A firm that rents out automation equipment needs a short linear slide actuator: a carriage driven along a straight base, carrying its customers' fixtures and tools. Units change hands every few weeks. They are bolted to many different beds, driven into their ends when a limit sensor is set wrong, and returned dusty. Technicians must be able to fasten and regrease a unit without opening it. Work is indoors and dry, with the axis level. Customers bring the motor, coupling and limit sensors.

The beds have M5 clearance holes on 75 × 150 mm, or take toe clamps; the drive end may overhang the bed's edge and hang below it. Payload plates use M5 screws on 85 × 110 and 85 × 25 mm, and two 4 mm dowels at opposite corners of 85 × 50 mm.

The maker is a milling shop. It cannot grind long guideways, and it has €60,000 for tooling.

| Need | Target or limit |
|---|---|
| Stroke | 100 mm |
| Thrust | 883 N |
| Load on the carriage, centred | 1,670 N (170 kg) |
| Speed | 300 mm/s |
| Repeatability | ±5 µm |
| End impact | survives 170 kg at 300 mm/s with the motor still driving |
| Motor | NEMA 23, shaft 31.75 mm long, 1.2 N·m up to 4,000 rev/min |
| Coupling | 42 mm long, clamped at both ends |
| Overall length, without motor | at most 430 mm |
| Overall width, with anything that trips a sensor | at most 125 mm |
| Payload face above the bed | at most 55 mm |
| Mass, without motor | at most 3.5 kg |
| Protection | IP30, with a 1/8 NPT port for purge air |
| Volume | 800 a year |
| Cost to make | about €650 |

**Design reasoning**

**What the loads ask for**

The carriage carries 1,670 N downward and is pushed with 883 N. If the push is resisted at the payload face, 24.3 mm above the drive line, it tips the carriage with 883 × 0.0243 = 21.5 N·m. The hardest case is a customer's mistake: 170 kg at 300 mm/s holds ½ × 170 × 0.3² = 7.7 J, and the turning parts add to it.

**Turning 1.2 N·m into 883 N**

A belt on a 20-tooth, 5 mm pitch pulley has a 15.9 mm radius. It needs 883 × 0.0159 = 14 N·m, so a reducer of about 12:1. A screw needs none. A ball screw with 5 mm lead and 90% efficiency takes 883 × 0.005 / (2π × 0.9) = 0.78 N·m, plus about 0.17 N·m of drag: 0.95 N·m. It turns at 300 / 5 = 60 rev/s, or 3,600 rev/min. A 10 mm lead would need over 1.5 N·m, and a 4 mm lead 4,500 rev/min. The motor therefore settles the lead.

The screw is 16 mm in diameter with a 13.4 mm root. With the nut about 200 mm from the thrust bearings, full thrust stretches it 883 × 200 / (210,000 × 141) = 6 µm. A 12 mm screw with the same groove would stretch twice as far. A ground screw with a preloaded nut serves the repeatability.

Two opposed 7000 angular-contact bearings in the drive block hold the screw axially. A locknut clamps their inner rings and a bolted retainer the outer ones. A 608 at the far end floats, because the aluminium base grows more than the steel screw.

**Where the motor can go**

Folding the motor alongside would make the table at least 95 + 57 = 152 mm wide, against 125. In line, the length is 12 mm of end plate, 291 of body, 24 of drive block and 63 of motor mount: 390 mm. The nut sits under the middle of the carriage, where it adds no length.

The mount is 58 mm square, so it hangs 6 mm below the base and stands 4.7 mm above the payload face. The bed must stop short of it, and a payload plate that reaches over it needs a riser.

**Guides beside the screw**

Guides above the screw would stack 4 mm of floor, 36 of nut bracket, 10 of guide blocks and 9 of pads: 59 mm, against 55. Beside the screw, the payload face is at 47.3 mm.

The shop cannot grind guideways, so the rails are bought: size 9, 58 mm apart, with two long blocks on each. One block per rail would have to take the tipping moment within its own length. With blocks 82 mm apart, the worst one carries 1,670 / 4 + 21,500 / (82 × 2) = 549 N, against a rating of 2.4 kN. The right rail lies against a shoulder in the body. The left one is tightened behind the moving carriage, which sets it parallel.

**Getting the load out of a closed box**

Bellows would take length at both ends and tear in rental use. Instead, a fixed arched cover lies over the screw, and the carriage rises through a slot on each side of it as two pads. The pads' 8.5 mm necks stand directly over the rails. An arch under the cover joins the two halves.

A stainless strip, 16 mm wide and 0.1 mm thick, closes each 10.8 mm slot and is held down by magnets. It rises over acetal guides, runs through the pad and comes down under a cap with a felt wiper. Bent to a 30 mm radius, it sees 193,000 × 0.1 / (2 × 30) = 320 MPa.

**Running into the ends**

Two polyurethane bumpers at each end, 12 × 18 mm on steel posts, meet the carriage 3 mm beyond the stroke. I estimate that a pair compresses 6.9 mm at 6 kN with 883 N still driving. At first contact the caps have 7.75 mm to the strip clamps, so 0.85 mm is left. The upper end screws take (27 − 7) / (32.8 − 7) = 78% of that force: 2.3 kN on each M4, or 265 MPa.

**Serviced and bolted down while shut**

Blind M5 threads in the underside fit the beds, and toe clamps grip the lips of the lower side slots. With the carriage at the drive end's bumpers, a 1.8 mm needle nozzle reaches the nut's nipple through a 2.4 mm hole in the upper right slot. That is too small for IP30's 2.5 mm probe. The blocks carry their own lubricant. The purge port is in the floor, 15 mm from the drive end, so the bed must leave that clear too.

**Spending on dies, not on chips**

A solid blank for the body weighs 95 × 37 × 291 mm³ × 2.7 g/cm³ = 2.8 kg, of which about 1 kg would remain. To hold €650, body, cover and carriage are therefore extruded in 6063-T6, and milled where they locate something or need room. A steel body of this shape would add some 1.8 kg and break the mass limit.

Drive block, end plate, nut bracket and motor mount are milled from 6061-T6. Each bearing seat is bored in one set-up with its dowel holes and seating face. Caps, strip guides and hole plugs are needed in thousands and are moulded. Strip clamps and the sensor flag are laser cut.

The table has no cables. Users' sensors clamp in the side slots on M4 square nuts, and the flag on the left pad passes over them.

**Building it without hand fitting**

1. Rails go into the body. Blocks, bracket, nut and screw go onto the carriage, which slides in from the far end.
2. The drive block goes onto its dowels and the thrust bearings are clamped.
3. The nut floats 0.2 mm each way in its bracket. With the carriage at the drive end and the screw held true at both ends, its four screws are locked with a long key.
4. End plate, cover, strips and caps follow. The strips are clamped at the far end last, once they have taken their wave.
5. The motor mount goes on. Four access holes in its top reach the coupling's clamp screws.

**Check against the brief**

Three changes called for below are not yet in the model: it still has the 12 × 18 mm bumpers with the present room before the strip clamps, and it lacks the plugs for the motor mount's access holes and the steel inserts for the bed and payload threads.

- Stroke: met, 100 mm with 3 mm spare at each end.
- Thrust: met on motor torque, 0.95 of 1.2 N·m; bearing life to be tested.
- Load: met, 549 N on the worst block against 2.4 kN.
- Speed: met, 3,600 of the motor's 4,000 rev/min.
- Repeatability: to be tested, both warm and under changing thrust, since the screw stretches 6 µm at full thrust and grows about 2.3 µm per degree.
- End impact: missed with a tall payload, and to be tested for the rest. The margin is 0.85 mm, less at full motor torque, and a tall payload loads the blocks much harder. With its centre 100 mm above the pads it would push with about (6,000 − 883) × 7.7 / 10.7 = 3,700 N, 10.7 J being the energy of all that moves, and put 3,700 × 120 / (82 × 2) + 418 = 3,100 N on a block rated at 2.4 kN. Before release, longer, softer bumpers, with more room before the strip clamps, must cut that force within the 40 mm and 0.3 kg still free.
- Motor and coupling: met, as the 42 mm coupling grips 11.5 mm of the screw and 16 mm of the 31.75 mm shaft. A motor with a shorter shaft needs a longer coupling, clamped on before fitting.
- Length: met, 390 of 430 mm. Width: met, 109.5 of 125 mm over the flag. Payload face: met, 47.3 of 55 mm.
- Mass: met, about 3.2 of 3.5 kg: 2.0 of aluminium parts, 0.9 of ball screw, guides and bearings, and 0.3 of the rest.
- IP30: missed at the motor mount, whose four 9.5 mm access holes stay open. Before release, a headed push-in plug must be added for each of them, to close it once the coupling is clamped, and a payload's riser must clear the heads. To be tested for the rest, on a bed that covers the four spare M5 holes through the floor. Purge port: met, 1/8 NPT.
- Bed and payload patterns: met, with M5 threads on 75 × 150, 85 × 110 and 85 × 25 mm and dowel holes on 85 × 50 mm. All these threads are in aluminium, which frequent changes wear out, so steel inserts must be added before release. Payload screws must not reach more than 9.3 mm into the pads or they approach the body.
- Fastening and regreasing while closed: met, by the outside threads and slots and the 2.4 mm grease hole.
- Volume: the processes suit 800 a year.
- Cost and tooling: not costed. Three extrusions, three small moulds and bought guides are meant to serve them, but parts, assembly and tooling must be priced against €650 and €60,000 before release.

The screw does not lock itself, so an upright axis would need a motor with a brake.

design.py (build123d, millimetres) builds the pieces and their assembly, and ends with product, the parts list, where each made piece names the folder of its shop programs. Its other words: bodies: what moves as one, the first standing still; joins: how the copies of a body hold; joints: a tree, each at 0 in the pose drawn; stops: copies that meet at the end of a range; couples: gears, screws, belts and cables; order: each copy with the way it comes from, and how far; show: about six seconds of the product at work; stands: false if it is held, hung or bolted down; mounted: what a wall, door or bench holds; bends: pressed aside as the other moves; in_place: wound, tied or threaded where it sits; carries: the load of its use; yearly: how many are made in a year; spec: the ratings, loads, sizes and flows of such a product; tools: tool points with their payload; unit: two parts of one bought reducer or screw. Part 1 of 2:

FILE: design.py
"""Ball screw table, 95 mm wide, 100 mm stroke, with an in-line NEMA 23 motor mount. It is sold without a motor."""

import functools
import math

from build123d import *


# x runs across the table and y along it, away from the motor; heights are from the body's base.
TRAVEL = 100
OVERTRAVEL = 3  # at each end, up to the bumpers
LEAD = 5
HALF_W = 47.5
DEAD_L = 191
BODY_L = TRAVEL + DEAD_L
BODY_TOP = 37
AXIS_Z = 23
CARRIAGE_Y = 129  # where the carriage's middle stands
SIDES = (-1, 1)

# Threads and holes
PITCH = {2.5: 0.45, 3: 0.5, 4: 0.7, 5: 0.8}
CLEAR = {2.5: 2.9, 3: 3.4, 4: 4.5, 5: 5.5}
COUNTERBORE = {3: 6, 4: 7.5, 5: 9.5}
RUN_OUT = 1.6  # pitches of core hole under a blind thread
REAM_STOCK, REAM_RUN_OUT = 0.2, 0.6
LEAD_IN = 0.3
DOWEL_GRIP = 0.02  # a hole that holds its dowel is reamed this much under size
DOWEL_SLOT, DOWEL_SLOT_PLAY = 0.6, 0.02  # the left dowel of a pair enters a slot: its straight length, and its width over the dowel's size
DIE_R = 0.4  # corners of the extrusions

# Ball guides: size 9 rails with long blocks, which carry their own lubricant for 20,000 km
RAIL_X, RAIL_Z = 29, 11.5
RAIL_W, RAIL_H, RAIL_PITCH, RAIL_END = 9, 6, 20, 7.5
RAIL_HOLES = BODY_L // RAIL_PITCH - 1
RAIL_L = (RAIL_HOLES - 1) * RAIL_PITCH + 2 * RAIL_END
RAIL_CBORE_H, RAIL_TAP = 3.5, 6.5
RACE_D, RACE_Z = 1.6, 4.2
BLOCK_W, BLOCK_L, BLOCK_STEEL_L, BLOCK_GAP, BLOCK_TOP = 20, 40.5, 31, 2, 10
BLOCK_Y, BLOCK_HOLES, BLOCK_TAP = 41, 15, 3  # the blocks come tapped M3 x 3; their screws engage 2.7 and do not bottom

# Body
FLOOR_Z, TROUGH_R, WALL_X = 11, 18.8, 40
SHOULDER_W, SHOULDER_H = 1.5, 1.2  # the right rail's reference edge
SET_BACK = 0.2  # the left shoulder stands clear, so that the carriage sets the left rail parallel to the right one
RIB_X, RIB_Z = 38.3, 29.5  # the wall thickens round the upper end screws
SLOT_HALF, LIP_Z = 5.4, 33  # the slots that the carriage's necks run in
MAGNET_W, MAGNET_T = 3, 1.5
T_SLOT_Z, T_SLOT_MOUTH, T_SLOT_LIP, T_SLOT_W, T_SLOT_DEPTH = (6.5, 24), 4.4, 1.5, 8, 5  # for M4 square nuts, DIN 562
# The closed table is held by the user's toe clamps on the lips of the lower T-slots, or by four screws from below.
BASE_THREAD_X, BASE_PITCH, BASE_TAP = 37.5, 150, 8  # blind M5 in the underside
BASE_HOLE_X, BASE_HOLE_SEAT = 18, 5  # M5 from inside, a third way, for which the cover is drawn out
PORT_X, PORT_Y = 16, 15  # air purge through the floor, at the end that overhangs the bed
PORT_D, PORT_CORE_D, PORT_PITCH, PORT_PLUG_L, PORT_PLUG_SUNK = 10, 8.75, 0.941, 6.4, 1  # 1/8 NPT; it tapers 1 in 16, and is drawn parallel at its mean size

# Drive block and end plate. Two dowels locate each on the body; the ball nut is then set to the screw.
END_PIN_D, END_PIN_L, END_PIN_X, END_PIN_Z, END_PIN_SEAT, END_PIN_HOLE = 4, 12, 25, 6, 7, 5.5  # pressed into the body; hole and slot in the end piece
END_T, END_BOTTOM, END_CORNER = 12, 1, 0.8
NOTCH_X, FOOT_TOP, NOTCH_LOW, NOTCH_HIGH = 42.3, 11.5, 19.3, 28.3  # T-nuts slide in beside the foot and through the notch
END_SCREWS = ((4, 42.5, 32.8, 4.2, 10), (5, 34.5, 7, 5.5, 11.5))  # thread, x, z, counterbore depth, tapped depth
BOSS_W, BOSS_L, BOSS_CORNER, ARCH_ROOT = 57, 12, 2, 4.5
PILOT_D, PILOT_DEPTH = 28.5, 2.5  # centres the motor mount
NUT_ROOM_D, NUT_ROOM_DEPTH, SHOULDER_D = 25, 4.5, 22
FAR_SEAT_DEPTH, FAR_ROOM_D, FAR_ROOM_DEPTH = 8.5, 16, 10.5
SEAT_PLAY, SEAT_ROOT = 0.3, 1.6  # where the cover lies on the end plate

# Cover
ARCH_R, COVER_T = 20.5, 1.6
COVER_L = BODY_L + END_T
COVER_HALF = RAIL_X - SLOT_HALF
COVER_PIN_D, COVER_PIN_L, COVER_PIN_X, COVER_PIN_Z, COVER_PIN_SEAT, COVER_PIN_HOLE = 2, 10, 18.3, 35, 5.5, 5  # pressed into the cover; hole and slot in the drive block
COVER_PIN_TIP, COVER_PIN_NOSE, COVER_PIN_SINK = 0.6, 2, 0.5  # nose and countersink pick up a cover that comes in 1.2 low; it can sag 0.9

# Ball screw 16 x 5 and its bearings
SCREW_D, BALL_D, GROOVE_DEPTH = 16, 3.2, 1.3
THRUST_BORE, THRUST_D, THRUST_W, THRUST_Y = 10, 26, 8, -1.5  # two of size 7000; y of the pair's inner face
THRUST_END = THRUST_Y - 2 * THRUST_W
FAR_BORE, FAR_D, FAR_W, FAR_Y, FAR_GRIP = 8, 22, 7, BODY_L + 0.5, 0.005  # 608, on a k5 journal
COLLAR_D, COLLAR_END, FAR_COLLAR_D, THREAD_END = 14, 7, 11.5, BODY_L - 5
CLIP_D, CLIP_OUT, CLIP_T, SCREW_END = 6, 12, 0.7, FAR_Y + 9.3
SPACER_L, SPACER_BORE = 3, THRUST_BORE + 0.1
LOCKNUT_D, LOCKNUT_L, LOCKNUT_PITCH, LOCKNUT_SLOT_W, LOCKNUT_SLOT_H = 20, 5.5, 0.75, 3, 1.8
INPUT_D, INPUT_START, INPUT_END, CENTRE_HOLE_D = 8, -27.5, -41, 3
RETAINER_T, RETAINER_R, RETAINER_X, RETAINER_Z = 5, 16, 21.5, 8
RETAINER_GAP = 0.8  # under its flange, so that it still clamps a matched pair that is 0.5 under width
RETAINER_SCREW_X, RETAINER_SCREW_Z, RETAINER_TAP = 17.5, 4, 8
RETAINER_SPIGOT_D, RETAINER_RELIEF_D, RETAINER_RELIEF_H, RETAINER_BORE = THRUST_D - 0.1, 21, 2, 15
NUT_D, NUT_L, FLANGE_T, FLANGE_R, FLANGE_X, FLANGE_Z = 28, 42, 10, 16, 23, 9
NUT_SCREW_X, NUT_SCREW_Z, NUT_TAP, FLANGE_Y = 17, 5.5, 11.5, 6
NUT_FLOAT = 0.2  # each way in its bracket, until its screws are locked

# Nut bracket
BRACKET_L, BRACKET_R, BRACKET_X, BRACKET_ROOT = 24, 18, 23.3, 3.2
WING_X, WING_BOTTOM, WING_TOP = 35, 19, 27
BRACKET_Y, BRACKET_BORE = FLANGE_Y - BRACKET_L / 2, NUT_D + 2 * NUT_FLOAT
BRACKET_SCREW_Y, BRACKET_SEAT, BRACKET_TAP = 7, 23.2, 9.5
BRACKET_PIN_D, BRACKET_PIN_L, BRACKET_PIN_HOLE, WING_PIN_HOLE = 3, 10, 6, 4.5  # both holes are blind, so no dowel can drop on a rail

# Carriage
PAD_TOP, PAD_BOTTOM, PAD_W, PAD_L = 47.3, 38, 35, 129
PAD_X = HALF_W - PAD_W / 2
PAD_BEVEL_W, PAD_BEVEL_H, PAD_EDGE = 2.7, 2.3, 1
NECK_W = 8.5
LEG_Z, LEG_TOP, SHELF_X, SHELF_Z = RAIL_Z + BLOCK_TOP, 32.3, 39.2, 24.8
EDGE_H = 1.5  # on each side, both blocks bear on one milled edge that lines them up
KEY_HOLE_D = 4  # a long 3 mm key reaches the nut's upper screws through the legs, and the lower ones under them
BRIDGE_R, TUNNEL_R = 17.2, 14.4  # the arch that joins the two legs over the screw
WINDOW_X, WINDOW_Y, WINDOW_TOP, WINDOW_R, CROWN_X = 24, 21, 37.5, 3.2, 12  # room for nut and bracket
PASSAGE_W, PASSAGE_Z, PASSAGE_H = 18, 41.5, 3  # the strip runs through the pad
LOAD_HOLE_X, LOAD_HOLE_Y, LOAD_HOLE_SINK = 42.5, (12.5, 55), 7
LOAD_PIN_D, LOAD_PIN_Y, LOAD_PIN_HOLE = 4, 25, 6
PLUG_D, PLUG_T, PLUG_SEAT, PLUG_LEAD_IN = 7, 1.5, 1.8, 0.15
PLUG_PLAY, PLUG_GRIP, PLUG_BARB_H, PLUG_TAPER = 0.1, 0.2, 1.1, 0.4  # a barb all round holds it
SIDE_HOLE_Z, FLAG_SCREW_Y, SIDE_HOLE_Y, SIDE_TAP = 43.5, 7, 31.5, 4.8

# Carriage caps, strip guides and wipers
CAP_L, CAP_DRAFT, CAP_SCREW_X, CAP_SCREW_Z, CAP_TAP = 25, 0.6, 14.2, 43.7, 5.8
SCOOP_W, SCOOP_Y, SCOOP_BACK_Z, SCOOP_FRONT_Z, CAP_WALL, CAP_LIP, CAP_R = 20.4, 10, 45.6, 41.8, 1.8, 2.2, 0.7
CAP_NOSE_R, DIMPLE_Y, DIMPLE_R, DIMPLE_DEPTH = 0.4, 17, 5, 0.1
CHANNEL_W, CHANNEL_MOUTH, CAP_HOLE_D = 20, 25, 3.8  # the screw holes taper from this size
WIPER_W, WIPER_L, WIPER_T, WIPER_CORNER, WIPER_SUNK, REBATE_R = 29, 4, 2, 0.5, 0.2, 0.4
WIPER_ROOM = 1.5  # between cap and strip: the felt is squeezed by a quarter, and presses the strip onto its magnets
GUIDE_W, GUIDE_T, GUIDE_DEPTH, GUIDE_NOSE_W, GUIDE_NOSE_L, GUIDE_PLAY = 26, 2.5, 4, 15, 3.5, 0.3

# Seal strips and their clamps
STRIP_W, STRIP_T, TONGUE_W, TONGUE_L = 16, 0.1, 12, 7
STRIP_HIGH, STRIP_R, STRIP_SLOPE, STRIP_CREST = 42, 30, 22, PAD_L / 2 - 3  # its way through the pad, which bends it to 320 MPa
STRIP_RAMP = (STRIP_HIGH - BODY_TOP - 2 * STRIP_R * (1 - math.cos(math.radians(STRIP_SLOPE)))) / math.sin(math.radians(STRIP_SLOPE))
CLAMP_IN, CLAMP_OUT, CLAMP_W, CLAMP_T, CLAMP_Y, CLAMP_CORNER = 15.8, 39.6, 6.5, 1.5, 8, 1
CLAMP_SCREW_X, CLAMP_TAP = (18.4, 37), 5.2
STRIP_PIN_D, STRIP_PIN_L, STRIP_PIN_HOLE, STRIP_PIN_CLEAR = 2, 8, 4.5, 2.4
STRIP_PIN_GRIP, STRIP_PIN_WALL = 0.1, 0.4  # a spring pin is 2.3 across when free; it is drawn nearly closed
STRIP_SLOT_L = 3.6  # the pins only centre the strip: it is cut with the 1.4 that its wave takes, and its far end is clamped once the caps are on

# Stops
POST_AF, POST_Z, STUD_L, STUD_TAP = 12, 27, 6, 7.2
STUD_RELIEF_D, STUD_RELIEF_L = 3, 1.2
# They back up the user's limit sensors. A pair takes the 10.7 J of 170 kg, screw and motor at 300 mm/s in 5.7 mm,
# and in 6.9 mm at 6 kN with 883 N still driving; the caps then stand 0.8 short of the strip clamps
BUMPER_D, BUMPER_H = 12, 18
BUMPER_STEM_D, BUMPER_STEM_L, BUMPER_BARB_D, BUMPER_BARB_L, BUMPER_HOLE = 4, 5, 4.6, 3, 6
STOP_Y = (BODY_L - PAD_L - TRAVEL) / 2 - OVERTRAVEL
POST_L = STOP_Y - BUMPER_H

# Greasing, with the table closed: when the carriage stands at the drive end's bumpers, a 1.8 mm needle nozzle reaches
# the nut's nipple through the floor of the upper right T-slot. The hole stops the 2.5 mm probe of IP30
NIPPLE_AF, NIPPLE_H, NIPPLE_L, NIPPLE_TAP, NIPPLE_Z, DUCT_D = 5, 3, 3.5, 4.5, 0.5, 1.5
NOZZLE_HOLE_D = 2.4
NOZZLE_HOLE = (HALF_W - T_SLOT_DEPTH, STOP_Y + PAD_L / 2 + FLANGE_Y + FLANGE_T / 2, AXIS_Z + NIPPLE_Z)

# Sensor flag
FLAG_W, FLAG_T, FLAG_REACH, FLAG_Z, FLAG_TOP, FLAG_BEND_R, FLAG_CORNER = 20, 1, 14.5, 37.2, 46.8, 1.5, 0.5

# Motor mount; its face is NEMA 23. It is the long one, for frame 23 servos with a 31.75 shaft: a coupling 42 long holds
# 11.5 of the screw and 16 of the motor, with a clamp screw under each row of access holes. A stepper's 20.6 shaft takes
# a coupling 52 long, which is clamped on the motor first and goes in with it. Motor and coupling are the user's
MOUNT_W, MOUNT_L, MOUNT_EDGE = 58, 63, 0.5
NEMA_PILOT_D, NEMA_PILOT_DEPTH, NEMA_SQUARE, NEMA_TAP = 38.15, 4, 47.14, 10
COUPLING_ROOM_D, MOUNT_BACK_T, MOUNT_BORE = 35, 4, 24
SPIGOT_D, SPIGOT_L = PILOT_D - 0.04, 2
MOUNT_SCREW_X, MOUNT_SCREW_Z, MOUNT_GRIP, MOUNT_TAP = 23, 8, 10, 11.5
ACCESS_D, ACCESS_X, ACCESS_Y, ACCESS_Z = 9.5, 11.5, (-11, -42), 6
MOUNT_Y = -END_T - BOSS_L
LIFT = MOUNT_W / 2 - AXIS_Z  # the mount hangs this far below the base

UP, DOWN, LEFT, RIGHT, FRONT, BACK = (0, 0, 1), (0, 0, -1), (-1, 0, 0), (1, 0, 0), (0, -1, 0), (0, 1, 0)
ON_TOP = (Align.CENTER, Align.CENTER, Align.MIN)
BELOW = (Align.CENTER, Align.CENTER, Align.MAX)


def pair(x, y, z):
    return [(side * x, y, z) for side in SIDES]


def four(x, y, z, about=AXIS_Z):
    return [p for side in SIDES for p in pair(x, y, about + side * z)]


# Hole patterns, each in the coordinates of the body, the carriage or the motor mount
RAIL_SCREWS = [p for k in range(RAIL_HOLES) for p in pair(RAIL_X, (BODY_L - RAIL_L) / 2 + RAIL_END + k * RAIL_PITCH, RAIL_Z)]
BASE_HOLES = [p for end in SIDES for p in pair(BASE_HOLE_X, (BODY_L + end * BASE_PITCH) / 2, FLOOR_Z)]
BASE_THREADS = [p for end in SIDES for p in pair(BASE_THREAD_X, (BODY_L + end * BASE_PITCH) / 2, 0)]
BLOCKS = [p for end in SIDES for p in pair(RAIL_X, end * BLOCK_Y, RAIL_Z)]
BLOCK_SCREWS = [(x + i * BLOCK_HOLES / 2, y + k * BLOCK_HOLES / 2, PAD_TOP) for x, y, _ in BLOCKS for i in SIDES for k in SIDES]
LOAD_HOLES = [p for y in LOAD_HOLE_Y for end in SIDES for p in pair(LOAD_HOLE_X, end * y, PAD_TOP)]
LOAD_PINS = [(side * LOAD_HOLE_X, -side * LOAD_PIN_Y, PAD_TOP) for side in SIDES]
SIDE_HOLES = (-SIDE_HOLE_Y, -FLAG_SCREW_Y, 0, FLAG_SCREW_Y, SIDE_HOLE_Y)
CAP_SCREWS = [side * PAD_X + k * CAP_SCREW_X for side in SIDES for k in SIDES]
BRACKET_SCREWS = [p for end in SIDES for p in pair(RAIL_X, BRACKET_Y + end * BRACKET_SCREW_Y, WING_TOP)]
KEY_HOLES = pair(NUT_SCREW_X, PAD_L / 2, AXIS_Z + NUT_SCREW_Z)
ACCESS_HOLES = [p for y in ACCESS_Y for p in pair(ACCESS_X, y, MOUNT_W / 2)]


def across(y):
    """The section plane at y: sketch x is x, sketch y is z, and it looks toward the motor."""
    return Plane.XZ.offset(-y)


def mouths(points, way):
    return Locations(*[Plane(p, z_dir=way).location for p in points])


def both_sides(half):
    return [*half, *[(-x, z) for x, z in reversed(half)]]


def core_depth(d, depth):
    return round(depth + RUN_OUT * PITCH[d], 1)


def drill(points, way, d, depth, lead_in=0):
    """Holes in the face that looks that way."""
    with mouths(points, way):
        Cylinder(d / 2, depth, align=BELOW, mode=Mode.SUBTRACT)
        if lead_in:
            Cone(d / 2, d / 2 + lead_in, lead_in, align=BELOW, mode=Mode.SUBTRACT)


def tap(points, way, d, depth, lead_in=0):
    """Blind threads, with the core hole that runs on under them."""
    drill(points, way, d - PITCH[d], core_depth(d, depth))
    drill(points, way, d, depth, lead_in)


def ream(points, way, d, depth, grip=0, lead_in=LEAD_IN):
    """Blind holes for dowels, H7 or tighter by the grip, with the drilled hole that runs on under them."""
    drill(points, way, d - REAM_STOCK, depth + REAM_RUN_OUT)
    drill(points, way, d - grip, depth, lead_in)


def dowel_seats(points, way, d, depth, lead_in=LEAD_IN):
    """For a pair of dowels: an H7 hole on the right, and on the left a slot that takes up the error in their distance."""
    left, right = points
    ream([right], way, d, depth, lead_in=lead_in)
    drill([left], way, d - REAM_STOCK, depth + REAM_RUN_OUT)
    for width, deep, taper in ((d + DOWEL_SLOT_PLAY, depth, 0), (d + 2 * lead_in, lead_in, 45)):
        with BuildSketch(Plane(left, x_dir=RIGHT, z_dir=-Vector(way))) as slot:
            SlotCenterToCenter(DOWEL_SLOT, width)
        extrude(slot.sketch, deep, taper=taper, mode=Mode.SUBTRACT)


def body_section():
    rail_in, rail_out, slot = RAIL_X - RAIL_W / 2, RAIL_X + RAIL_W / 2, RAIL_X + SLOT_HALF
    shoulder, rebate = RAIL_Z + SHOULDER_H, BODY_TOP - MAGNET_T
    with BuildSketch() as section:
        Polygon(*both_sides([
            (HALF_W, 0), (HALF_W, BODY_TOP), (slot + MAGNET_W, BODY_TOP), (slot + MAGNET_W, rebate), (slot, rebate), (slot, LIP_Z),
            (RIB_X, LIP_Z), (RIB_X, RIB_Z), (WALL_X, RIB_Z - 1), (WALL_X, FLOOR_Z), (rail_out, FLOOR_Z), (rail_out, RAIL_Z),
            (rail_in, RAIL_Z), (rail_in, shoulder), (rail_in - SHOULDER_W, shoulder), (rail_in - SHOULDER_W, FLOOR_Z)]), align=None)
        with Locations((0, AXIS_Z)):
            Circle(TROUGH_R, mode=Mode.SUBTRACT)
        with Locations((-rail_in, RAIL_Z)):
            Rectangle(SET_BACK, SHOULDER_H, align=Align.MIN, mode=Mode.SUBTRACT)
        with Locations(*[(side * (HALF_W - T_SLOT_LIP / 2), z) for side in SIDES for z in T_SLOT_Z]):
            Rectangle(T_SLOT_LIP, T_SLOT_MOUTH, mode=Mode.SUBTRACT)
        with Locations(*[(side * (HALF_W - (T_SLOT_LIP + T_SLOT_DEPTH) / 2), z) for side in SIDES for z in T_SLOT_Z]):
            Rectangle(T_SLOT_DEPTH - T_SLOT_LIP, T_SLOT_W, mode=Mode.SUBTRACT)
        fillet([v for v in section.vertices() if abs(v.X) >= RIB_X - 0.01 and v.Y > 0 or abs(v.Y - LIP_Z) < 0.01], DIE_R)
    return section.sketch


def make_body():
    with BuildPart() as body:
        extrude(across(0) * body_section(), BODY_L, dir=BACK)
        tap(RAIL_SCREWS, UP, 3, RAIL_TAP)
        drill(BASE_HOLES, UP, COUNTERBORE[5], FLOOR_Z - BASE_HOLE_SEAT)
        drill(BASE_HOLES, UP, CLEAR[5], FLOOR_Z)
        tap(BASE_THREADS, DOWN, 5, BASE_TAP, LEAD_IN)
        drill([(PORT_X, PORT_Y, 0)], DOWN, PORT_D, FLOOR_Z)
        drill([NOZZLE_HOLE], RIGHT, NOZZLE_HOLE_D, HALF_W - T_SLOT_DEPTH - WALL_X)
        for y, way in ((0, FRONT), (BODY_L, BACK)):
            drill(pair(END_PIN_X, y, END_PIN_Z), way, END_PIN_D - DOWEL_GRIP, END_PIN_SEAT, LEAD_IN)  # reamed
            for d, x, z, _, depth in END_SCREWS:
                tap(pair(x, y, z), way, d, depth)
    return body.part


def cover_section():
    with BuildSketch() as section:
        with Locations((0, AXIS_Z)):
            Circle(ARCH_R)
        split(bisect_by=Plane(origin=(0, LIP_Z, 0), z_dir=(0, 1, 0)))
        Polygon(*both_sides([(COVER_HALF, LIP_Z), (COVER_HALF, BODY_TOP - MAGNET_T), (COVER_HALF - MAGNET_W, BODY_TOP - MAGNET_T), (COVER_HALF - MAGNET_W, BODY_TOP)]), align=None)
        with Locations((0, AXIS_Z)):
            Circle(ARCH_R - COVER_T, mode=Mode.SUBTRACT)
        corners = section.vertices().group_by(Axis.Y)[0].sort_by(Axis.X)
        fillet(corners[1:3], SEAT_ROOT + DIE_R)
        fillet(section.vertices().group_by(Axis.Y)[0].filter_by(lambda v: abs(v.X) > COVER_HALF - 0.01), DIE_R)
    return section.sketch


def make_cover():
    with BuildPart() as cover:
        extrude(across(0) * cover_section(), COVER_L, dir=BACK)
        drill(pair(COVER_PIN_X, 0, COVER_PIN_Z), FRONT, COVER_PIN_D - DOWEL_GRIP, COVER_PIN_SEAT, LEAD_IN)  # reamed
        drill(pair(CLAMP_SCREW_X[0], BODY_L + CLAMP_Y, BODY_TOP), UP, CLEAR[2.5], BODY_TOP - LIP_Z)
    return cover.part


def drive_outline(half_w, corner):
    """The drive block's flange or boss, with the arch that carries the cover's line on."""
    with BuildSketch() as outline:
        with Locations((0, END_BOTTOM)):
            RectangleRounded(2 * half_w, BODY_TOP - END_BOTTOM, corner, align=(Align.CENTER, Align.MIN))
        with Locations((0, AXIS_Z)):
            Circle(ARCH_R)
        fillet([v for v in outline.vertices() if abs(v.X) < ARCH_R and abs(v.Y - BODY_TOP) < 0.01], ARCH_ROOT)
    return outline.sketch


def end_plate_outline():
    """The cover lies in the saddle on its top."""
    seat_x = COVER_HALF + SEAT_ROOT
    with BuildSketch() as outline:
        with Locations((0, END_BOTTOM)):
            RectangleRounded(2 * HALF_W, BODY_TOP - END_BOTTOM, END_CORNER, align=(Align.CENTER, Align.MIN))
        with Locations((0, LIP_Z)):
            Rectangle(2 * seat_x, BODY_TOP - LIP_Z, align=(Align.CENTER, Align.MIN), mode=Mode.SUBTRACT)
        with Locations((0, AXIS_Z)):
            Circle(ARCH_R - COVER_T - SEAT_PLAY)
        fillet([v for v in outline.vertices() if abs(v.Y - LIP_Z) < 0.01], SEAT_ROOT)
    return outline.sketch


def with_foot(flange, root=0):
    """Steps a flange in beside the lower T-slots. With a root, it is as the outline cutter leaves it."""
    with BuildSketch() as outline:
        add(flange)
        with Locations(*[(side * HALF_W, 0) for side in SIDES]):
            Rectangle(2 * (HALF_W - NOTCH_X), 2 * FOOT_TOP, mode=Mode.SUBTRACT)
        fillet(outline.vertices().group_by(Axis.Y)[0], END_CORNER)
        if root:
            fillet([v for v in outline.vertices() if abs(abs(v.X) - NOTCH_X) < 0.01 and abs(v.Y - FOOT_TOP) < 0.01], root)
    return outline.sketch


def end_features(out):
    """What both end pieces have. Their inner face is y = 0, and out is the way along y in which they stand."""
    outward, inward = (0, out, 0), (0, -out, 0)
    with Locations(*pair(HALF_W, out * END_T / 2, NOTCH_LOW)):
        Box(2 * (HALF_W - NOTCH_X), END_T, NOTCH_HIGH - NOTCH_LOW, align=ON_TOP, mode=Mode.SUBTRACT)
    for d, x, z, sunk, _ in END_SCREWS:
        drill(pair(x, out * END_T, z), outward, COUNTERBORE[d], sunk)
        drill(pair(x, out * END_T, z), outward, CLEAR[d], END_T)
    dowel_seats(pair(END_PIN_X, 0, END_PIN_Z), inward, END_PIN_D, END_PIN_HOLE)
    tap(pair(RAIL_X, 0, POST_Z), inward, 4, STUD_TAP)
    tap(pair(CLAMP_SCREW_X[1], out * CLAMP_Y, BODY_TOP), UP, 2.5, CLAMP_TAP)
    drill(pair(RAIL_X, out * CLAMP_Y, BODY_TOP), UP, STRIP_PIN_D, STRIP_PIN_HOLE, LEAD_IN)


def make_drive_block():
    with BuildPart() as block:
        extrude(across(0) * with_foot(drive_outline(HALF_W, END_CORNER)), END_T, dir=FRONT)
        extrude(across(-END_T) * drive_outline(BOSS_W / 2, BOSS_CORNER), BOSS_L, dir=FRONT)
        end_features(-1)
        drill([(0, MOUNT_Y, AXIS_Z)], FRONT, PILOT_D, PILOT_DEPTH, LEAD_IN)
        drill([(0, MOUNT_Y, AXIS_Z)], FRONT, NUT_ROOM_D, NUT_ROOM_DEPTH)
        drill([(0, MOUNT_Y, AXIS_Z)], FRONT, SHOULDER_D, -MOUNT_Y)
        drill([(0, 0, AXIS_Z)], BACK, THRUST_D, -THRUST_END, LEAD_IN)  # H7 seat of the 7000 bearings
        tap(four(MOUNT_SCREW_X, MOUNT_Y, MOUNT_SCREW_Z), FRONT, 5, MOUNT_TAP)
        tap(four(RETAINER_SCREW_X, 0, RETAINER_SCREW_Z), BACK, 3, RETAINER_TAP)
        tap(pair(CLAMP_SCREW_X[0], -CLAMP_Y, BODY_TOP), UP, 2.5, CLAMP_TAP)
        dowel_seats(pair(COVER_PIN_X, 0, COVER_PIN_Z), BACK, COVER_PIN_D, COVER_PIN_HOLE, COVER_PIN_SINK)
    return block.part


def make_end_plate():
    with BuildPart() as plate:
        extrude(across(0) * with_foot(end_plate_outline()), END_T, dir=BACK)
        end_features(1)
        drill([(0, 0, AXIS_Z)], FRONT, FAR_D, FAR_SEAT_DEPTH, LEAD_IN)  # H7 seat in which the 608 bearing floats
        drill([(0, 0, AXIS_Z)], FRONT, FAR_ROOM_D, FAR_ROOM_DEPTH)
        tap(pair(CLAMP_SCREW_X[0], CLAMP_Y, LIP_Z), UP, 2.5, CLAMP_TAP)
    return plate.part


def mount_outline():
    with BuildSketch() as outline:
        Rectangle(MOUNT_W, MOUNT_W)
        chamfer(outline.vertices(), MOUNT_EDGE)
    return outline.sketch


def make_motor_mount():
    """Its origin is on the screw's axis, in the face that bears on the drive block."""
    face = (0, -MOUNT_L, 0)
    with BuildPart() as mount:
        extrude(across(0) * mount_outline(), MOUNT_L, dir=FRONT)
        chamfer(mount.faces().sort_by(Axis.Y)[0].edges(), MOUNT_EDGE)
        with BuildSketch(across(0)):
            Circle(SPIGOT_D / 2)
        extrude(amount=-SPIGOT_L)
        chamfer(mount.faces().sort_by(Axis.Y)[-1].edges(), LEAD_IN)
        drill([face], FRONT, NEMA_PILOT_D, NEMA_PILOT_DEPTH, LEAD_IN)  # takes the 38.1 pilot of a NEMA 23 motor
        drill([face], FRONT, COUPLING_ROOM_D, MOUNT_L - MOUNT_BACK_T)
        drill([face], FRONT, MOUNT_BORE, MOUNT_L + SPIGOT_L)
        tap(four(NEMA_SQUARE / 2, -MOUNT_L, NEMA_SQUARE / 2, 0), FRONT, 5, NEMA_TAP, LEAD_IN)
        drill(four(MOUNT_SCREW_X, -MOUNT_L, MOUNT_SCREW_Z, 0), FRONT, COUNTERBORE[5], MOUNT_L - MOUNT_GRIP, LEAD_IN)
        drill(four(MOUNT_SCREW_X, -MOUNT_L, MOUNT_SCREW_Z, 0), FRONT, CLEAR[5], MOUNT_L)
        drill(ACCESS_HOLES, UP, ACCESS_D, MOUNT_W / 2 - ACCESS_Z, LEAD_IN)  # a key reaches the coupling's clamp screws
    return mount.part


def carriage_section():
    neck_in, neck_out, pad_in, block_in = RAIL_X - NECK_W / 2, RAIL_X + NECK_W / 2, HALF_W - PAD_W, RAIL_X - BLOCK_W / 2
    with BuildSketch() as section:
        Polygon(*both_sides([
            (block_in, LEG_Z - EDGE_H), (block_in, LEG_Z), (SHELF_X, LEG_Z), (SHELF_X, SHELF_Z), (neck_out, SHELF_Z), (neck_out, PAD_BOTTOM),
            (HALF_W - PAD_EDGE, PAD_BOTTOM), (HALF_W, PAD_BOTTOM + PAD_EDGE), (HALF_W, PAD_TOP), (pad_in, PAD_TOP), (pad_in, PAD_BOTTOM + PAD_BEVEL_H),
            (pad_in + PAD_BEVEL_W, PAD_BOTTOM), (neck_in, PAD_BOTTOM), (neck_in, LEG_TOP)]), align=None)
        with Locations((0, AXIS_Z)):
            Circle(BRIDGE_R)
            Circle(TUNNEL_R, mode=Mode.SUBTRACT)
            Rectangle(2 * TUNNEL_R, BRIDGE_R, align=(Align.CENTER, Align.MAX), mode=Mode.SUBTRACT)
        split(bisect_by=Plane(origin=(0, LEG_Z - EDGE_H, 0), z_dir=(0, 1, 0)))
        with Locations(*[(side * RAIL_X, PASSAGE_Z) for side in SIDES]):
            RectangleRounded(PASSAGE_W, PASSAGE_H, DIE_R, align=(Align.CENTER, Align.MIN), mode=Mode.SUBTRACT)
        fillet([v for v in section.vertices() if abs(abs(abs(v.X) - RAIL_X) - NECK_W / 2) < 0.01 and v.Y > SHELF_Z], DIE_R)
    return section.sketch


def make_carriage():
    with BuildPart() as carriage:
        extrude(across(0) * carriage_section(), PAD_L / 2, both=True)
        with Locations((0, 0, WING_TOP)):
            Box(2 * HALF_W, 2 * WINDOW_Y, WING_TOP, align=BELOW, mode=Mode.SUBTRACT)  # seat of the nut bracket
        for half_w, top in ((WINDOW_X, WINDOW_TOP), (CROWN_X, AXIS_Z + BRIDGE_R)):
            with BuildSketch(Plane.XY.offset(WING_TOP)):
                RectangleRounded(2 * half_w, 2 * WINDOW_Y, WINDOW_R)
            extrude(amount=top - WING_TOP, mode=Mode.SUBTRACT)
        drill(KEY_HOLES, BACK, KEY_HOLE_D, PAD_L / 2 - WINDOW_Y)
        tap(BRACKET_SCREWS, DOWN, 4, BRACKET_TAP)
        ream(pair(RAIL_X, BRACKET_Y, WING_TOP), DOWN, BRACKET_PIN_D, BRACKET_PIN_HOLE, DOWEL_GRIP)
        drill(BLOCK_SCREWS, UP, PLUG_D, PLUG_SEAT, PLUG_LEAD_IN)
        drill(BLOCK_SCREWS, UP, COUNTERBORE[3], PAD_TOP - SHELF_Z)
        drill(BLOCK_SCREWS, UP, CLEAR[3], PAD_TOP - LEG_Z)
        drill(LOAD_HOLES, UP, 5, PAD_TOP - PAD_BOTTOM, (LOAD_HOLE_SINK - 5) / 2)  # M5 for the payload
        ream(LOAD_PINS, UP, LOAD_PIN_D, LOAD_PIN_HOLE)
        for side in SIDES:
            tap([(side * HALF_W, y, SIDE_HOLE_Z) for y in SIDE_HOLES], (side, 0, 0), 3, SIDE_TAP)
        for end in SIDES:
            tap([(x, end * PAD_L / 2, CAP_SCREW_Z) for x in CAP_SCREWS], (0, end, 0), 3, CAP_TAP)
            with BuildSketch(across(end * PAD_L / 2)):  # seats of the strip guides
                with Locations(*[(side * RAIL_X, PASSAGE_Z - GUIDE_T / 2) for side in SIDES]):
                    SlotOverall(GUIDE_W, GUIDE_T)
            extrude(amount=end * GUIDE_DEPTH, mode=Mode.SUBTRACT)
    return carriage.part


def bracket_outline(stock=0):
    """With stock, the seats stand proud and their corners are round, as the outline cutter leaves them."""
    with BuildSketch() as outline:
        with Locations((0, AXIS_Z)):
            Circle(BRACKET_R)
            Rectangle(2 * BRACKET_X, 2 * FLANGE_Z)
        with Locations((0, WING_BOTTOM)):
            Rectangle(2 * WING_X, WING_TOP + stock - WING_BOTTOM, align=(Align.CENTER, Align.MIN))
        roots = [v for v in outline.vertices() if abs(v.X) < BRACKET_R and abs(abs(v.Y - AXIS_Z) - FLANGE_Z) < 0.01]
        roots += [v for v in outline.vertices() if abs(abs(v.X) - BRACKET_X) < 0.01 and (abs(v.Y - WING_BOTTOM) < 0.01 or stock and abs(v.Y - WING_TOP - stock) < 0.01)]
        fillet(roots, BRACKET_ROOT)
    return outline.sketch


def make_nut_bracket():
    screws = [(x, y - BRACKET_Y, WING_TOP) for x, y, _ in BRACKET_SCREWS]
    with BuildPart() as bracket:
        extrude(across(0) * bracket_outline(), BRACKET_L / 2, both=True)
        drill([(0, BRACKET_L / 2, AXIS_Z)], BACK, BRACKET_BORE, BRACKET_L, LEAD_IN)
        tap(four(NUT_SCREW_X, BRACKET_L / 2, NUT_SCREW_Z), BACK, 4, NUT_TAP)
        drill(screws, UP, CLEAR[4], WING_TOP)
        drill([(x, y, BRACKET_SEAT) for x, y, _ in screws], UP, COUNTERBORE[4], BRACKET_SEAT)
        dowel_seats(pair(RAIL_X, 0, WING_TOP), UP, BRACKET_PIN_D, WING_PIN_HOLE)
    return bracket.part


def winged_outline(radius, half_w, half_h):
    """A round flange with two wings: it passes under the cover."""
    with BuildSketch() as outline:
        Circle(radius)
        RectangleRounded(2 * half_w, 2 * half_h, 3)
        fillet([v for v in outline.vertices() if abs(v.X) < radius and abs(abs(v.Y) - half_h) < 0.01], ARCH_ROOT)
    return outline.sketch


def make_retainer():
    """Its origin is the face that presses on the outer rings."""
    spigot_l = RETAINER_GAP - THRUST_Y
    with BuildPart() as retainer:
        extrude(across(spigot_l) * winged_outline(RETAINER_R, RETAINER_X, RETAINER_Z), RETAINER_T, dir=BACK)
        with BuildSketch(across(0)):
            Circle(RETAINER_SPIGOT_D / 2)
        extrude(amount=-spigot_l)
        chamfer(retainer.faces().sort_by(Axis.Y)[0].edges(), LEAD_IN)
        drill([(0, 0, 0)], FRONT, RETAINER_RELIEF_D, RETAINER_RELIEF_H)
        drill([(0, 0, 0)], FRONT, RETAINER_BORE, spigot_l + RETAINER_T)
        drill(four(RETAINER_SCREW_X, spigot_l, RETAINER_SCREW_Z, 0), FRONT, CLEAR[3], RETAINER_T)
    return retainer.part


def make_spacer():
    with BuildPart() as spacer:
        Cylinder(COLLAR_D / 2, SPACER_L, align=ON_TOP)
        Hole(SPACER_BORE / 2)
        chamfer(spacer.faces().sort_by(Axis.Z)[-1].edges(), LEAD_IN)
    return spacer.part


def make_stop_post():
    with BuildPart() as post:
        with BuildSketch():
            RegularPolygon(POST_AF / 2, 6, major_radius=False)
        extrude(amount=POST_L)
        with BuildSketch(Plane.XZ):
            Polygon((0, 0), (0, -STUD_L), (1.5, -STUD_L), (2, 0.5 - STUD_L), (2, -STUD_RELIEF_L), (STUD_RELIEF_D / 2, -STUD_RELIEF_L), (STUD_RELIEF_D / 2, 0), align=None)
        revolve(axis=Axis.Z)
        drill([(0, 0, POST_L)], UP, BUMPER_STEM_D, BUMPER_HOLE, LEAD_IN)
    return post.part


def strip_way(lift=0.0):
    """From the middle of the pad outward: the strip's underside where it leaves the crest, runs straight and lands."""
    slope = math.radians(STRIP_SLOPE)
    run, drop = STRIP_R * math.sin(slope), STRIP_R * (1 - math.cos(slope))
    knee = (STRIP_CREST + run, STRIP_HIGH - drop)
    heel = (knee[0] + STRIP_RAMP * math.cos(slope), BODY_TOP + drop)
    shift = lambda p: (p[0] + lift * math.sin(slope), p[1] + lift * math.cos(slope))
    return (STRIP_CREST, STRIP_HIGH + lift), shift(knee), shift(heel), (heel[0] + run, BODY_TOP + lift)


def strip_outline(length):
    with BuildSketch() as outline:
        Rectangle(STRIP_W, length - 2 * TONGUE_L)
        Rectangle(TONGUE_W, length)
        with Locations(*[(0, end * (length - CLAMP_W) / 2) for end in SIDES]):
            SlotOverall(STRIP_SLOT_L, STRIP_PIN_CLEAR, rotation=90, mode=Mode.SUBTRACT)
    return outline.sketch


def make_seal_strip():
    """Flat when free; the carriage lifts it into this wave wherever it stands."""
    overhang = CLAMP_Y + CLAMP_W / 2
    with BuildPart() as strip:
        with BuildSketch(Plane.YZ):
            with BuildLine():
                for end, tip in ((-1, -overhang), (1, BODY_L + overhang)):
                    for lift in (0, STRIP_T):
                        crest, knee, heel, toe = [(CARRIAGE_Y + end * y, z) for y, z in strip_way(lift)]
                        Line((CARRIAGE_Y, crest[1]), crest)
                        TangentArc(crest, knee, tangent=(end, 0))
                        Line(knee, heel)
                        TangentArc(toe, heel, tangent=(-end, 0))
                        Line(toe, (tip, toe[1]))
                    Line((tip, BODY_TOP), (tip, BODY_TOP + STRIP_T))
            make_face()
        extrude(amount=STRIP_W / 2, both=True)
        extrude(Pos(0, BODY_L / 2) * strip_outline(BODY_L + 2 * overhang), PAD_TOP, mode=Mode.INTERSECT)
    return strip.part


def clamp_outline():
    with BuildSketch() as outline:
        with Locations(((CLAMP_IN + CLAMP_OUT) / 2 - RAIL_X, 0)):
            RectangleRounded(CLAMP_OUT - CLAMP_IN, CLAMP_W, CLAMP_CORNER)
        with Locations(*[(x - RAIL_X, 0) for x in CLAMP_SCREW_X]):
            Circle(CLEAR[2.5] / 2, mode=Mode.SUBTRACT)
        Circle(STRIP_PIN_CLEAR / 2, mode=Mode.SUBTRACT)
    return outline.sketch


def make_strip_clamp():
    with BuildPart() as clamp:
        extrude(clamp_outline(), CLAMP_T)
    return clamp.part


def cap_hollow():
    """The room under the cap's ramp, in which the strip rises. It is open below and toward the pad."""
    roof, end = PASSAGE_Z + PASSAGE_H, CAP_L - CAP_LIP
    ramp = lambda y: SCOOP_BACK_Z - CAP_WALL + (SCOOP_FRONT_Z - SCOOP_BACK_Z) * (y - SCOOP_Y) / (CAP_L - SCOOP_Y)
    with BuildPart() as hollow:
        with BuildSketch(Plane.YZ):
            Polygon((0, BODY_TOP), (end, BODY_TOP), (end, ramp(end)), (SCOOP_Y - CAP_WALL, roof - 0.1), (0, roof), align=None)
        extrude(amount=PAD_W / 2, both=True)
        with BuildSketch(across(0)):
            Polygon(*both_sides([(CHANNEL_MOUTH / 2, BODY_TOP), (CHANNEL_MOUTH / 2, PAD_BOTTOM + 0.6), (CHANNEL_W / 2, PASSAGE_Z), (CHANNEL_W / 2, PAD_TOP)]), align=None)
        extrude(amount=-end, taper=CAP_DRAFT, mode=Mode.INTERSECT)
        fillet([e for e in hollow.edges() if e.center().Y > 1 and e.center().Z > BODY_TOP + 0.1], CAP_R)
    return hollow.part


def cap_pins():
    """The two screw holes, drafted."""
    with BuildPart() as pins:
        with mouths(pair(CAP_SCREW_X, 0, CAP_SCREW_Z), BACK):
            Cone(CAP_HOLE_D / 2, CAP_HOLE_D / 2 - CAP_L * math.tan(math.radians(CAP_DRAFT)), CAP_L, align=ON_TOP)
    return pins.part


def cap_skin():
    """The cap's outside, drafted away from the pad."""
    half = PAD_W / 2
    with BuildPart() as skin:
        with BuildSketch(across(0)):
            Polygon(*both_sides([(half - PAD_BEVEL_W, PAD_BOTTOM), (half, PAD_BOTTOM + PAD_BEVEL_H), (half, PAD_TOP)]), align=None)
        extrude(amount=-CAP_L, taper=CAP_DRAFT)
        fillet(skin.edges().filter_by(lambda e: e.center().Z > PAD_TOP - 1 and 1 < e.center().Y < CAP_L - 1), CAP_R)
        with BuildSketch(Plane.XY.offset(PAD_TOP)):
            spread = (CAP_L - SCOOP_Y) * math.tan(math.radians(CAP_DRAFT))
            Polygon(*both_sides([(SCOOP_W / 2, SCOOP_Y), (SCOOP_W / 2 + spread, CAP_L)]), align=None)
        scoop = extrude(amount=SCOOP_FRONT_Z - PAD_TOP, mode=Mode.PRIVATE)
        ramp = Plane((0, SCOOP_Y, SCOOP_BACK_Z), x_dir=RIGHT, z_dir=(0, SCOOP_BACK_Z - SCOOP_FRONT_Z, CAP_L - SCOOP_Y))
        add(scoop.split(ramp), mode=Mode.SUBTRACT)
        fillet(skin.edges().filter_by(lambda e: abs(e.center().X) < SCOOP_W / 2 + 1 and SCOOP_Y - 0.1 < e.center().Y < CAP_L - 1 and SCOOP_FRONT_Z < e.center().Z < PAD_TOP - 0.5), CAP_R)
        fillet(skin.faces().sort_by(Axis.Y)[-1].edges().filter_by(lambda e: e.center().Z > PAD_BOTTOM + PAD_BEVEL_H), CAP_NOSE_R)
        with Locations(ramp.from_local_coords((0, DIMPLE_Y - SCOOP_Y, DIMPLE_R - DIMPLE_DEPTH))):  # the dimple in the ramp
            Sphere(DIMPLE_R, rotation=(0, 90, 0), mode=Mode.SUBTRACT)
        with BuildSketch(Plane.YZ) as rebate:  # for the wiper
            back, roof = CAP_L - WIPER_SUNK - WIPER_L, BODY_TOP + STRIP_T + WIPER_ROOM
            Polygon((back, roof), (back, BODY_TOP), (CAP_L, BODY_TOP), (CAP_L, roof + (CAP_L - back) * math.tan(math.radians(CAP_DRAFT))), align=None)
            fillet(rebate.vertices().sort_by_distance((back, roof, 0))[0], REBATE_R)
        extrude(amount=half, both=True, mode=Mode.SUBTRACT)
    return skin.part


def make_carriage_cap():
    """Its origin lies under the middle of the pad's end."""
    with BuildPart() as cap:
        add(cap_skin())
        add(cap_hollow(), mode=Mode.SUBTRACT)
        add(cap_pins(), mode=Mode.SUBTRACT)
    return cap.part


def make_wiper():
    with BuildPart() as wiper:
        with BuildSketch():
            RectangleRounded(WIPER_W, WIPER_L, WIPER_CORNER)
        extrude(amount=WIPER_T)
    return wiper.part


def make_strip_guide():
    """The strip slides over its crown. Its origin lies under the pad's end, on the strip's middle."""
    bottom, back, crest = PASSAGE_Z - GUIDE_T, GUIDE_PLAY - GUIDE_DEPTH, STRIP_CREST - PAD_L / 2
    tip = STRIP_HIGH - STRIP_R + math.sqrt(STRIP_R**2 - (GUIDE_NOSE_L - crest) ** 2)
    with BuildPart() as guide:
        with BuildSketch(across(0)):
            with Locations((0, bottom)):
                SlotOverall(GUIDE_W - GUIDE_PLAY, GUIDE_T - GUIDE_PLAY, align=(Align.CENTER, Align.MIN))
        extrude(amount=-back)
        with BuildSketch(Plane.YZ):
            with BuildLine():
                Polyline((crest, STRIP_HIGH), (back, STRIP_HIGH), (back, bottom), (GUIDE_NOSE_L, bottom), (GUIDE_NOSE_L, tip))
                TangentArc((crest, STRIP_HIGH), (GUIDE_NOSE_L, tip), tangent=(1, 0))
            make_face()
        extrude(amount=GUIDE_NOSE_W / 2, both=True)
    return guide.part


def make_hole_plug():
    with BuildPart() as plug:
        Cylinder((PLUG_D + PLUG_GRIP) / 2, PLUG_BARB_H, align=ON_TOP)
        chamfer(plug.faces().sort_by(Axis.Z)[0].edges(), PLUG_TAPER)
        with Locations((0, 0, PLUG_BARB_H)):
            Cylinder((PLUG_D - PLUG_PLAY) / 2, PLUG_T - PLUG_BARB_H, align=ON_TOP)
    return plug.part


def make_sensor_flag():
    """Its origin lies under the face that bears on the pad's side."""
    with BuildPart() as flag:
        with BuildSketch(across(0)) as angle:
            Polygon((0, FLAG_TOP), (-FLAG_T, FLAG_TOP), (-FLAG_T, FLAG_Z + FLAG_T), (-FLAG_REACH, FLAG_Z + FLAG_T), (-FLAG_REACH, FLAG_Z), (0, FLAG_Z), align=None)
            fillet(angle.vertices().sort_by_distance((-FLAG_T, FLAG_Z + FLAG_T, 0))[0], FLAG_BEND_R)
            fillet(angle.vertices().sort_by_distance((0, FLAG_Z, 0))[0], FLAG_BEND_R + FLAG_T)
        extrude(amount=FLAG_W / 2, both=True)
        fillet(flag.edges().filter_by(Axis.Z).group_by(Axis.X)[0] + flag.edges().filter_by(Axis.X).group_by(Axis.Z)[-1], FLAG_CORNER)
        drill([(0, end * FLAG_SCREW_Y, SIDE_HOLE_Z) for end in SIDES], RIGHT, CLEAR[3], FLAG_T)
    return flag.part


# Bought parts


def make_rail():
    with BuildPart() as rail:
        with BuildSketch(across(0)):
            Rectangle(RAIL_W, RAIL_H, align=(Align.CENTER, Align.MIN))
            with Locations(*[(side * RAIL_W / 2, RACE_Z) for side in SIDES]):
                Circle(RACE_D / 2, mode=Mode.SUBTRACT)
        extrude(amount=RAIL_L / 2, both=True)
        holes = [(0, y - BODY_L / 2, RAIL_H) for x, y, _ in RAIL_SCREWS if x > 0]
        drill(holes, UP, COUNTERBORE[3], RAIL_CBORE_H)
        drill(holes, UP, 3.5, RAIL_H)
    return rail.part


def make_guide_block():
    """Its origin lies on the rail's seat."""
    with BuildPart() as block:
        with Locations((0, 0, BLOCK_GAP)):
            Box(BLOCK_W, BLOCK_STEEL_L, BLOCK_TOP - BLOCK_GAP, align=ON_TOP)
            Box(BLOCK_W - 0.4, BLOCK_L, BLOCK_TOP - BLOCK_GAP - 0.3, align=ON_TOP)
        Box(RAIL_W + 0.4, BLOCK_L, RAIL_H + 0.2, align=ON_TOP, mode=Mode.SUBTRACT)
        with BuildSketch(across(0)):
            with Locations(*[(side * RAIL_W / 2, RACE_Z) for side in SIDES]):
                Circle(RACE_D / 2 - 0.02)
        extrude(amount=BLOCK_STEEL_L / 2, both=True)
        tap([p for end in SIDES for p in pair(BLOCK_HOLES / 2, end * BLOCK_HOLES / 2, BLOCK_TOP)], UP, 3, BLOCK_TAP)
    return block.part


def make_ball_screw():
    """Along z, which lies along the table's y. It comes with its ends finished. The ball track runs out at the far end, where the nut goes on from its sleeve."""
    steps = [(INPUT_D, INPUT_END, INPUT_START), (THRUST_BORE, INPUT_START, THRUST_Y), (COLLAR_D, THRUST_Y, COLLAR_END), (SCREW_D, COLLAR_END, THREAD_END),
             (FAR_COLLAR_D, THREAD_END, FAR_Y), (FAR_BORE + FAR_GRIP, FAR_Y, FAR_Y + FAR_W), (CLIP_D, FAR_Y + FAR_W, FAR_Y + FAR_W + CLIP_T + 0.05), (FAR_BORE, FAR_Y + FAR_W + CLIP_T + 0.05, SCREW_END)]
    track_r = SCREW_D / 2 - GROOVE_DEPTH + BALL_D / 2
    with BuildPart() as turn:
        with BuildLine():
            Helix(LEAD, LEAD, track_r)
        with BuildSketch(Plane.XZ):
            with Locations((track_r, 0)):
                Circle(BALL_D / 2)
        sweep(is_frenet=True)
    with BuildPart() as screw:
        with BuildSketch(Plane.XZ):
            Polygon((0, SCREW_END), (0, INPUT_END), *[(d / 2, z) for d, start, end in steps for z in (start, end)], align=None)
        revolve(axis=Axis.Z)
        rims = [(INPUT_D, INPUT_END), (THRUST_BORE, INPUT_START), (SCREW_D, COLLAR_END), (SCREW_D, THREAD_END), (FAR_BORE, SCREW_END)]
        chamfer([e for e in screw.edges().filter_by(GeomType.CIRCLE) if (round(2 * e.radius, 2), round(e.arc_center.Z, 2)) in rims], LEAD_IN)
        drill([(0, 0, INPUT_END)], DOWN, CENTRE_HOLE_D, 4, 0.7)
        with Locations(*[Location((0, 0, z), (0, 0, 90)) for z in range(COLLAR_END + 3, THREAD_END + 2, LEAD)]):
            add(turn.part, mode=Mode.SUBTRACT)
    return screw.part


def make_ball_nut():
    """Its origin is on the axis, in the flange's face that bears on the bracket."""
    with BuildPart() as nut:
        extrude(across(0) * winged_outline(FLANGE_R, FLANGE_X, FLANGE_Z), FLANGE_T, dir=BACK)
        with BuildSketch(across(0)):
            Circle((NUT_D - 0.02) / 2)
        extrude(amount=NUT_L - FLANGE_T)
        chamfer(nut.faces().sort_by(Axis.Y)[0].edges(), 0.8)
        drill([(0, FLANGE_T, 0)], BACK, SCREW_D + 0.1, NUT_L)
        drill([(0, FLANGE_T, 0)], BACK, 22, 0.5)  # the wipers lie sunk in its ends
        drill([(0, FLANGE_T - NUT_L, 0)], FRONT, 22, 0.5)
        drill(four(NUT_SCREW_X, FLANGE_T, NUT_SCREW_Z, 0), BACK, CLEAR[4], FLANGE_T)
        for k in range(3):  # ball returns
            way = Vector(0, 0, 1).rotate(Axis.Y, 120 * k)
            drill([way * NUT_D / 2 + Vector(0, -8 - 7 * k, 0)], way, 8, 1)
        grease_hole = [(FLANGE_X, FLANGE_T / 2, NIPPLE_Z)]
        drill(grease_hole, RIGHT, 3, NIPPLE_TAP)
        drill(grease_hole, RIGHT, DUCT_D, FLANGE_X)
    return nut.part


def make_grease_nipple():
    """Cup type, M3. Its origin is the face that bears on the nut."""
    with BuildPart() as nipple:
        with BuildSketch():
            RegularPolygon(NIPPLE_AF / 2, 6, major_radius=False)
        extrude(amount=NIPPLE_H)
        Cylinder(3 / 2, NIPPLE_L, align=BELOW)
        drill([(0, 0, NIPPLE_H)], UP, 1, NIPPLE_H + NIPPLE_L, 1.4)
    return nipple.part

def make_ring(bore, outside, width):
    with BuildPart() as ring:
        Cylinder(outside / 2, width, align=ON_TOP)
        Hole(bore / 2)
    return ring.part


def make_outer_ring(bore, outside, width):
    with BuildPart() as ring:
        add(make_ring(bore, outside, width))
        chamfer(ring.edges().filter_by(GeomType.CIRCLE).group_by(SortBy.RADIUS)[-1], LEAD_IN)
        drill([(0, 0, width)], UP, outside - 4.5, 0.3)
        drill([(0, 0, 0)], DOWN, outside - 4.5, 0.3)
    return ring.part


def make_locknut():
    with BuildPart() as nut:
        Cylinder(LOCKNUT_D / 2, LOCKNUT_L, align=ON_TOP)
        chamfer(nut.edges().filter_by(GeomType.CIRCLE), 0.5)
        Hole(THRUST_BORE / 2)
        with PolarLocations(LOCKNUT_D / 2, 4):
            Box(2 * LOCKNUT_SLOT_H, LOCKNUT_SLOT_W, LOCKNUT_L, align=ON_TOP, mode=Mode.SUBTRACT)
        with Locations((0, 0, LOCKNUT_L)), PolarLocations(LOCKNUT_D / 2, 4, 45):  # clinches that hold its friction ring
            Box(2, LOCKNUT_SLOT_W, 0.8, align=BELOW, mode=Mode.SUBTRACT)
    return nut.part


def make_e_clip():
    with BuildPart() as clip:
        with BuildSketch():
            Circle(CLIP_OUT / 2)
            Circle(CLIP_D / 2, mode=Mode.SUBTRACT)
            Rectangle(CLIP_OUT, CLIP_D - 0.7, align=(Align.MIN, Align.CENTER), mode=Mode.SUBTRACT)
        extrude(amount=CLIP_T)
    return clip.part


def make_bumper():
    with BuildPart() as bumper:
        Cylinder(BUMPER_D / 2, BUMPER_H, align=ON_TOP)
        fillet(bumper.faces().sort_by(Axis.Z)[-1].edges(), 1.2)
        Cylinder(BUMPER_STEM_D / 2, BUMPER_STEM_L - BUMPER_BARB_L, align=BELOW)
        with Locations((0, 0, -BUMPER_STEM_L)):
            Cone(BUMPER_STEM_D / 2 - LEAD_IN, BUMPER_BARB_D / 2, BUMPER_BARB_L, align=ON_TOP)
    return bumper.part


def make_magnet_strip():
    with BuildPart() as magnet:
        Box(MAGNET_W, BODY_L, MAGNET_T, align=BELOW)
    return magnet.part


def make_purge_plug():
    with BuildPart() as plug:
        Cylinder(PORT_D / 2, PORT_PLUG_L, align=BELOW)
        chamfer(plug.edges().filter_by(GeomType.CIRCLE), 0.5)
        with BuildSketch():
            RegularPolygon(4.76 / 2, 6, major_radius=False)
        extrude(amount=-3.5, mode=Mode.SUBTRACT)
    return plug.part


@functools.cache
def make_socket_screw(d, length):
    """ISO 4762."""
    head, key = {3: (5.5, 2.5), 4: (7, 3), 5: (8.5, 4)}[d]
    with BuildPart() as screw:
        Cylinder(head / 2, d, align=ON_TOP)
        Cylinder(d / 2, length, align=BELOW)
        chamfer(screw.faces().sort_by(Axis.Z)[0].edges() + screw.faces().sort_by(Axis.Z)[-1].edges(), d / 10)
        with BuildSketch(Plane.XY.offset(d)):
            RegularPolygon(key / 2, 6, major_radius=False)
        extrude(amount=-0.55 * d, mode=Mode.SUBTRACT)
    return screw.part


@functools.cache
def make_button_screw(d, length):
    """ISO 7380."""
    head, high, key = {2.5: (4.7, 1.4, 1.5), 3: (5.7, 1.65, 2)}[d]
    with BuildPart() as screw:
        with BuildSketch(Plane.XZ):
            with BuildLine():
                Polyline((0.6 * key, high), (0, high), (0, -length), (0.4 * d, -length), (d / 2, d / 10 - length), (d / 2, 0), (head / 2, 0), (head / 2, 0.25))
                RadiusArc((0.6 * key, high), (head / 2, 0.25), 0.55 * head)
            make_face()
        revolve(axis=Axis.Z)
        with BuildSketch(Plane.XY.offset(high)):
            RegularPolygon(key / 2, 6, major_radius=False)
        extrude(amount=-0.7 * high, mode=Mode.SUBTRACT)
    return screw.part


@functools.cache
def make_dowel(d, length):
    """ISO 2338."""
    with BuildPart() as dowel:
        Cylinder(d / 2, length, align=ON_TOP)
        chamfer(dowel.edges().filter_by(GeomType.CIRCLE), d / 10)
    return dowel.part


def make_cover_dowel():
    with BuildPart() as dowel:
        Cylinder(COVER_PIN_D / 2, COVER_PIN_L - COVER_PIN_NOSE, align=ON_TOP)
        chamfer(dowel.faces().sort_by(Axis.Z)[0].edges(), COVER_PIN_D / 10)
        with Locations((0, 0, COVER_PIN_L)):
            Cone(COVER_PIN_D / 2, COVER_PIN_TIP / 2, COVER_PIN_NOSE, align=BELOW)
    return dowel.part


def make_strip_pin():
    """ISO 8752."""
    with BuildPart() as pin:
        Cylinder((STRIP_PIN_D + STRIP_PIN_GRIP) / 2, STRIP_PIN_L, align=ON_TOP)
        chamfer(pin.edges().filter_by(GeomType.CIRCLE), STRIP_PIN_WALL / 2)
        Hole(STRIP_PIN_D / 2 - STRIP_PIN_WALL)
        Box(STRIP_PIN_D, STRIP_PIN_WALL / 2, STRIP_PIN_L, align=(Align.MIN, Align.CENTER, Align.MIN), mode=Mode.SUBTRACT)
    return pin.part


def at(x, y, z, way=UP, turn=0):
    """A place on the table: the piece's z points that way, and it is turned about it."""
    return Plane((x, y, z + LIFT), x_dir=UP if way[0] else RIGHT, z_dir=way).location * Rot(0, 0, turn)


ENDS = ((0, -1), (BODY_L, 1))  # each end of the body, and the way out
PAD_ENDS = [(side, CARRIAGE_Y + end * PAD_L / 2, end) for end in SIDES for side in SIDES]

if __name__ == "__main__":
    rail, block, magnet, strip = make_rail(), make_guide_block(), make_magnet_strip(), make_seal_strip()
    cap, wiper, guide, plug = make_carriage_cap(), make_wiper(), make_strip_guide(), make_hole_plug()
    clamp, spring_pin, post, bumper = make_strip_clamp(), make_strip_pin(), make_stop_post(), make_bumper()
    thrust_inner, thrust_outer = make_ring(THRUST_BORE, 15, THRUST_W), make_outer_ring(15.1, THRUST_D, THRUST_W)
    (_, upper_x, upper_z, upper_sunk, _), (_, lower_x, lower_z, lower_sunk, _) = END_SCREWS
    clamp_top = BODY_TOP + STRIP_T + CLAMP_T
    assembly = Compound(children=[
        at(0, 0, 0) * make_body(),  # Body-1
        at(0, 0, 0) * make_cover(),  # Cover-1
        at(0, 0, 0) * make_drive_block(),  # Drive block-1
        at(0, BODY_L, 0) * make_end_plate(),  # End plate-1
        at(0, MOUNT_Y, AXIS_Z) * make_motor_mount(),  # Motor mount-1
        *[at(x, y - MOUNT_GRIP, z, FRONT) * make_socket_screw(5, 20) for x, y, z in four(MOUNT_SCREW_X, MOUNT_Y, MOUNT_SCREW_Z)],  # Mount screw
        *[at(side * upper_x, y + out * (END_T - upper_sunk), upper_z, (0, out, 0)) * make_socket_screw(4, 16) for y, out in ENDS for side in SIDES],  # Upper end screw
        *[at(side * lower_x, y + out * (END_T - lower_sunk), lower_z, (0, out, 0)) * make_socket_screw(5, 16) for y, out in ENDS for side in SIDES],  # Lower end screw
        *[at(side * END_PIN_X, y - out * END_PIN_SEAT, END_PIN_Z, (0, out, 0)) * make_dowel(END_PIN_D, END_PIN_L) for y, out in ENDS for side in SIDES],  # End dowel
        *[at(side * COVER_PIN_X, COVER_PIN_SEAT, COVER_PIN_Z, FRONT) * make_cover_dowel() for side in SIDES],  # Cover dowel
        at(PORT_X, PORT_Y, PORT_PLUG_SUNK, DOWN) * make_purge_plug(),  # Purge plug-1
        *[at(side * RAIL_X, BODY_L / 2, RAIL_Z) * rail for side in SIDES],  # Rail
        *[at(x, y, z + RAIL_H - RAIL_CBORE_H) * make_socket_screw(3, 8) for x, y, z in RAIL_SCREWS],  # Rail screw
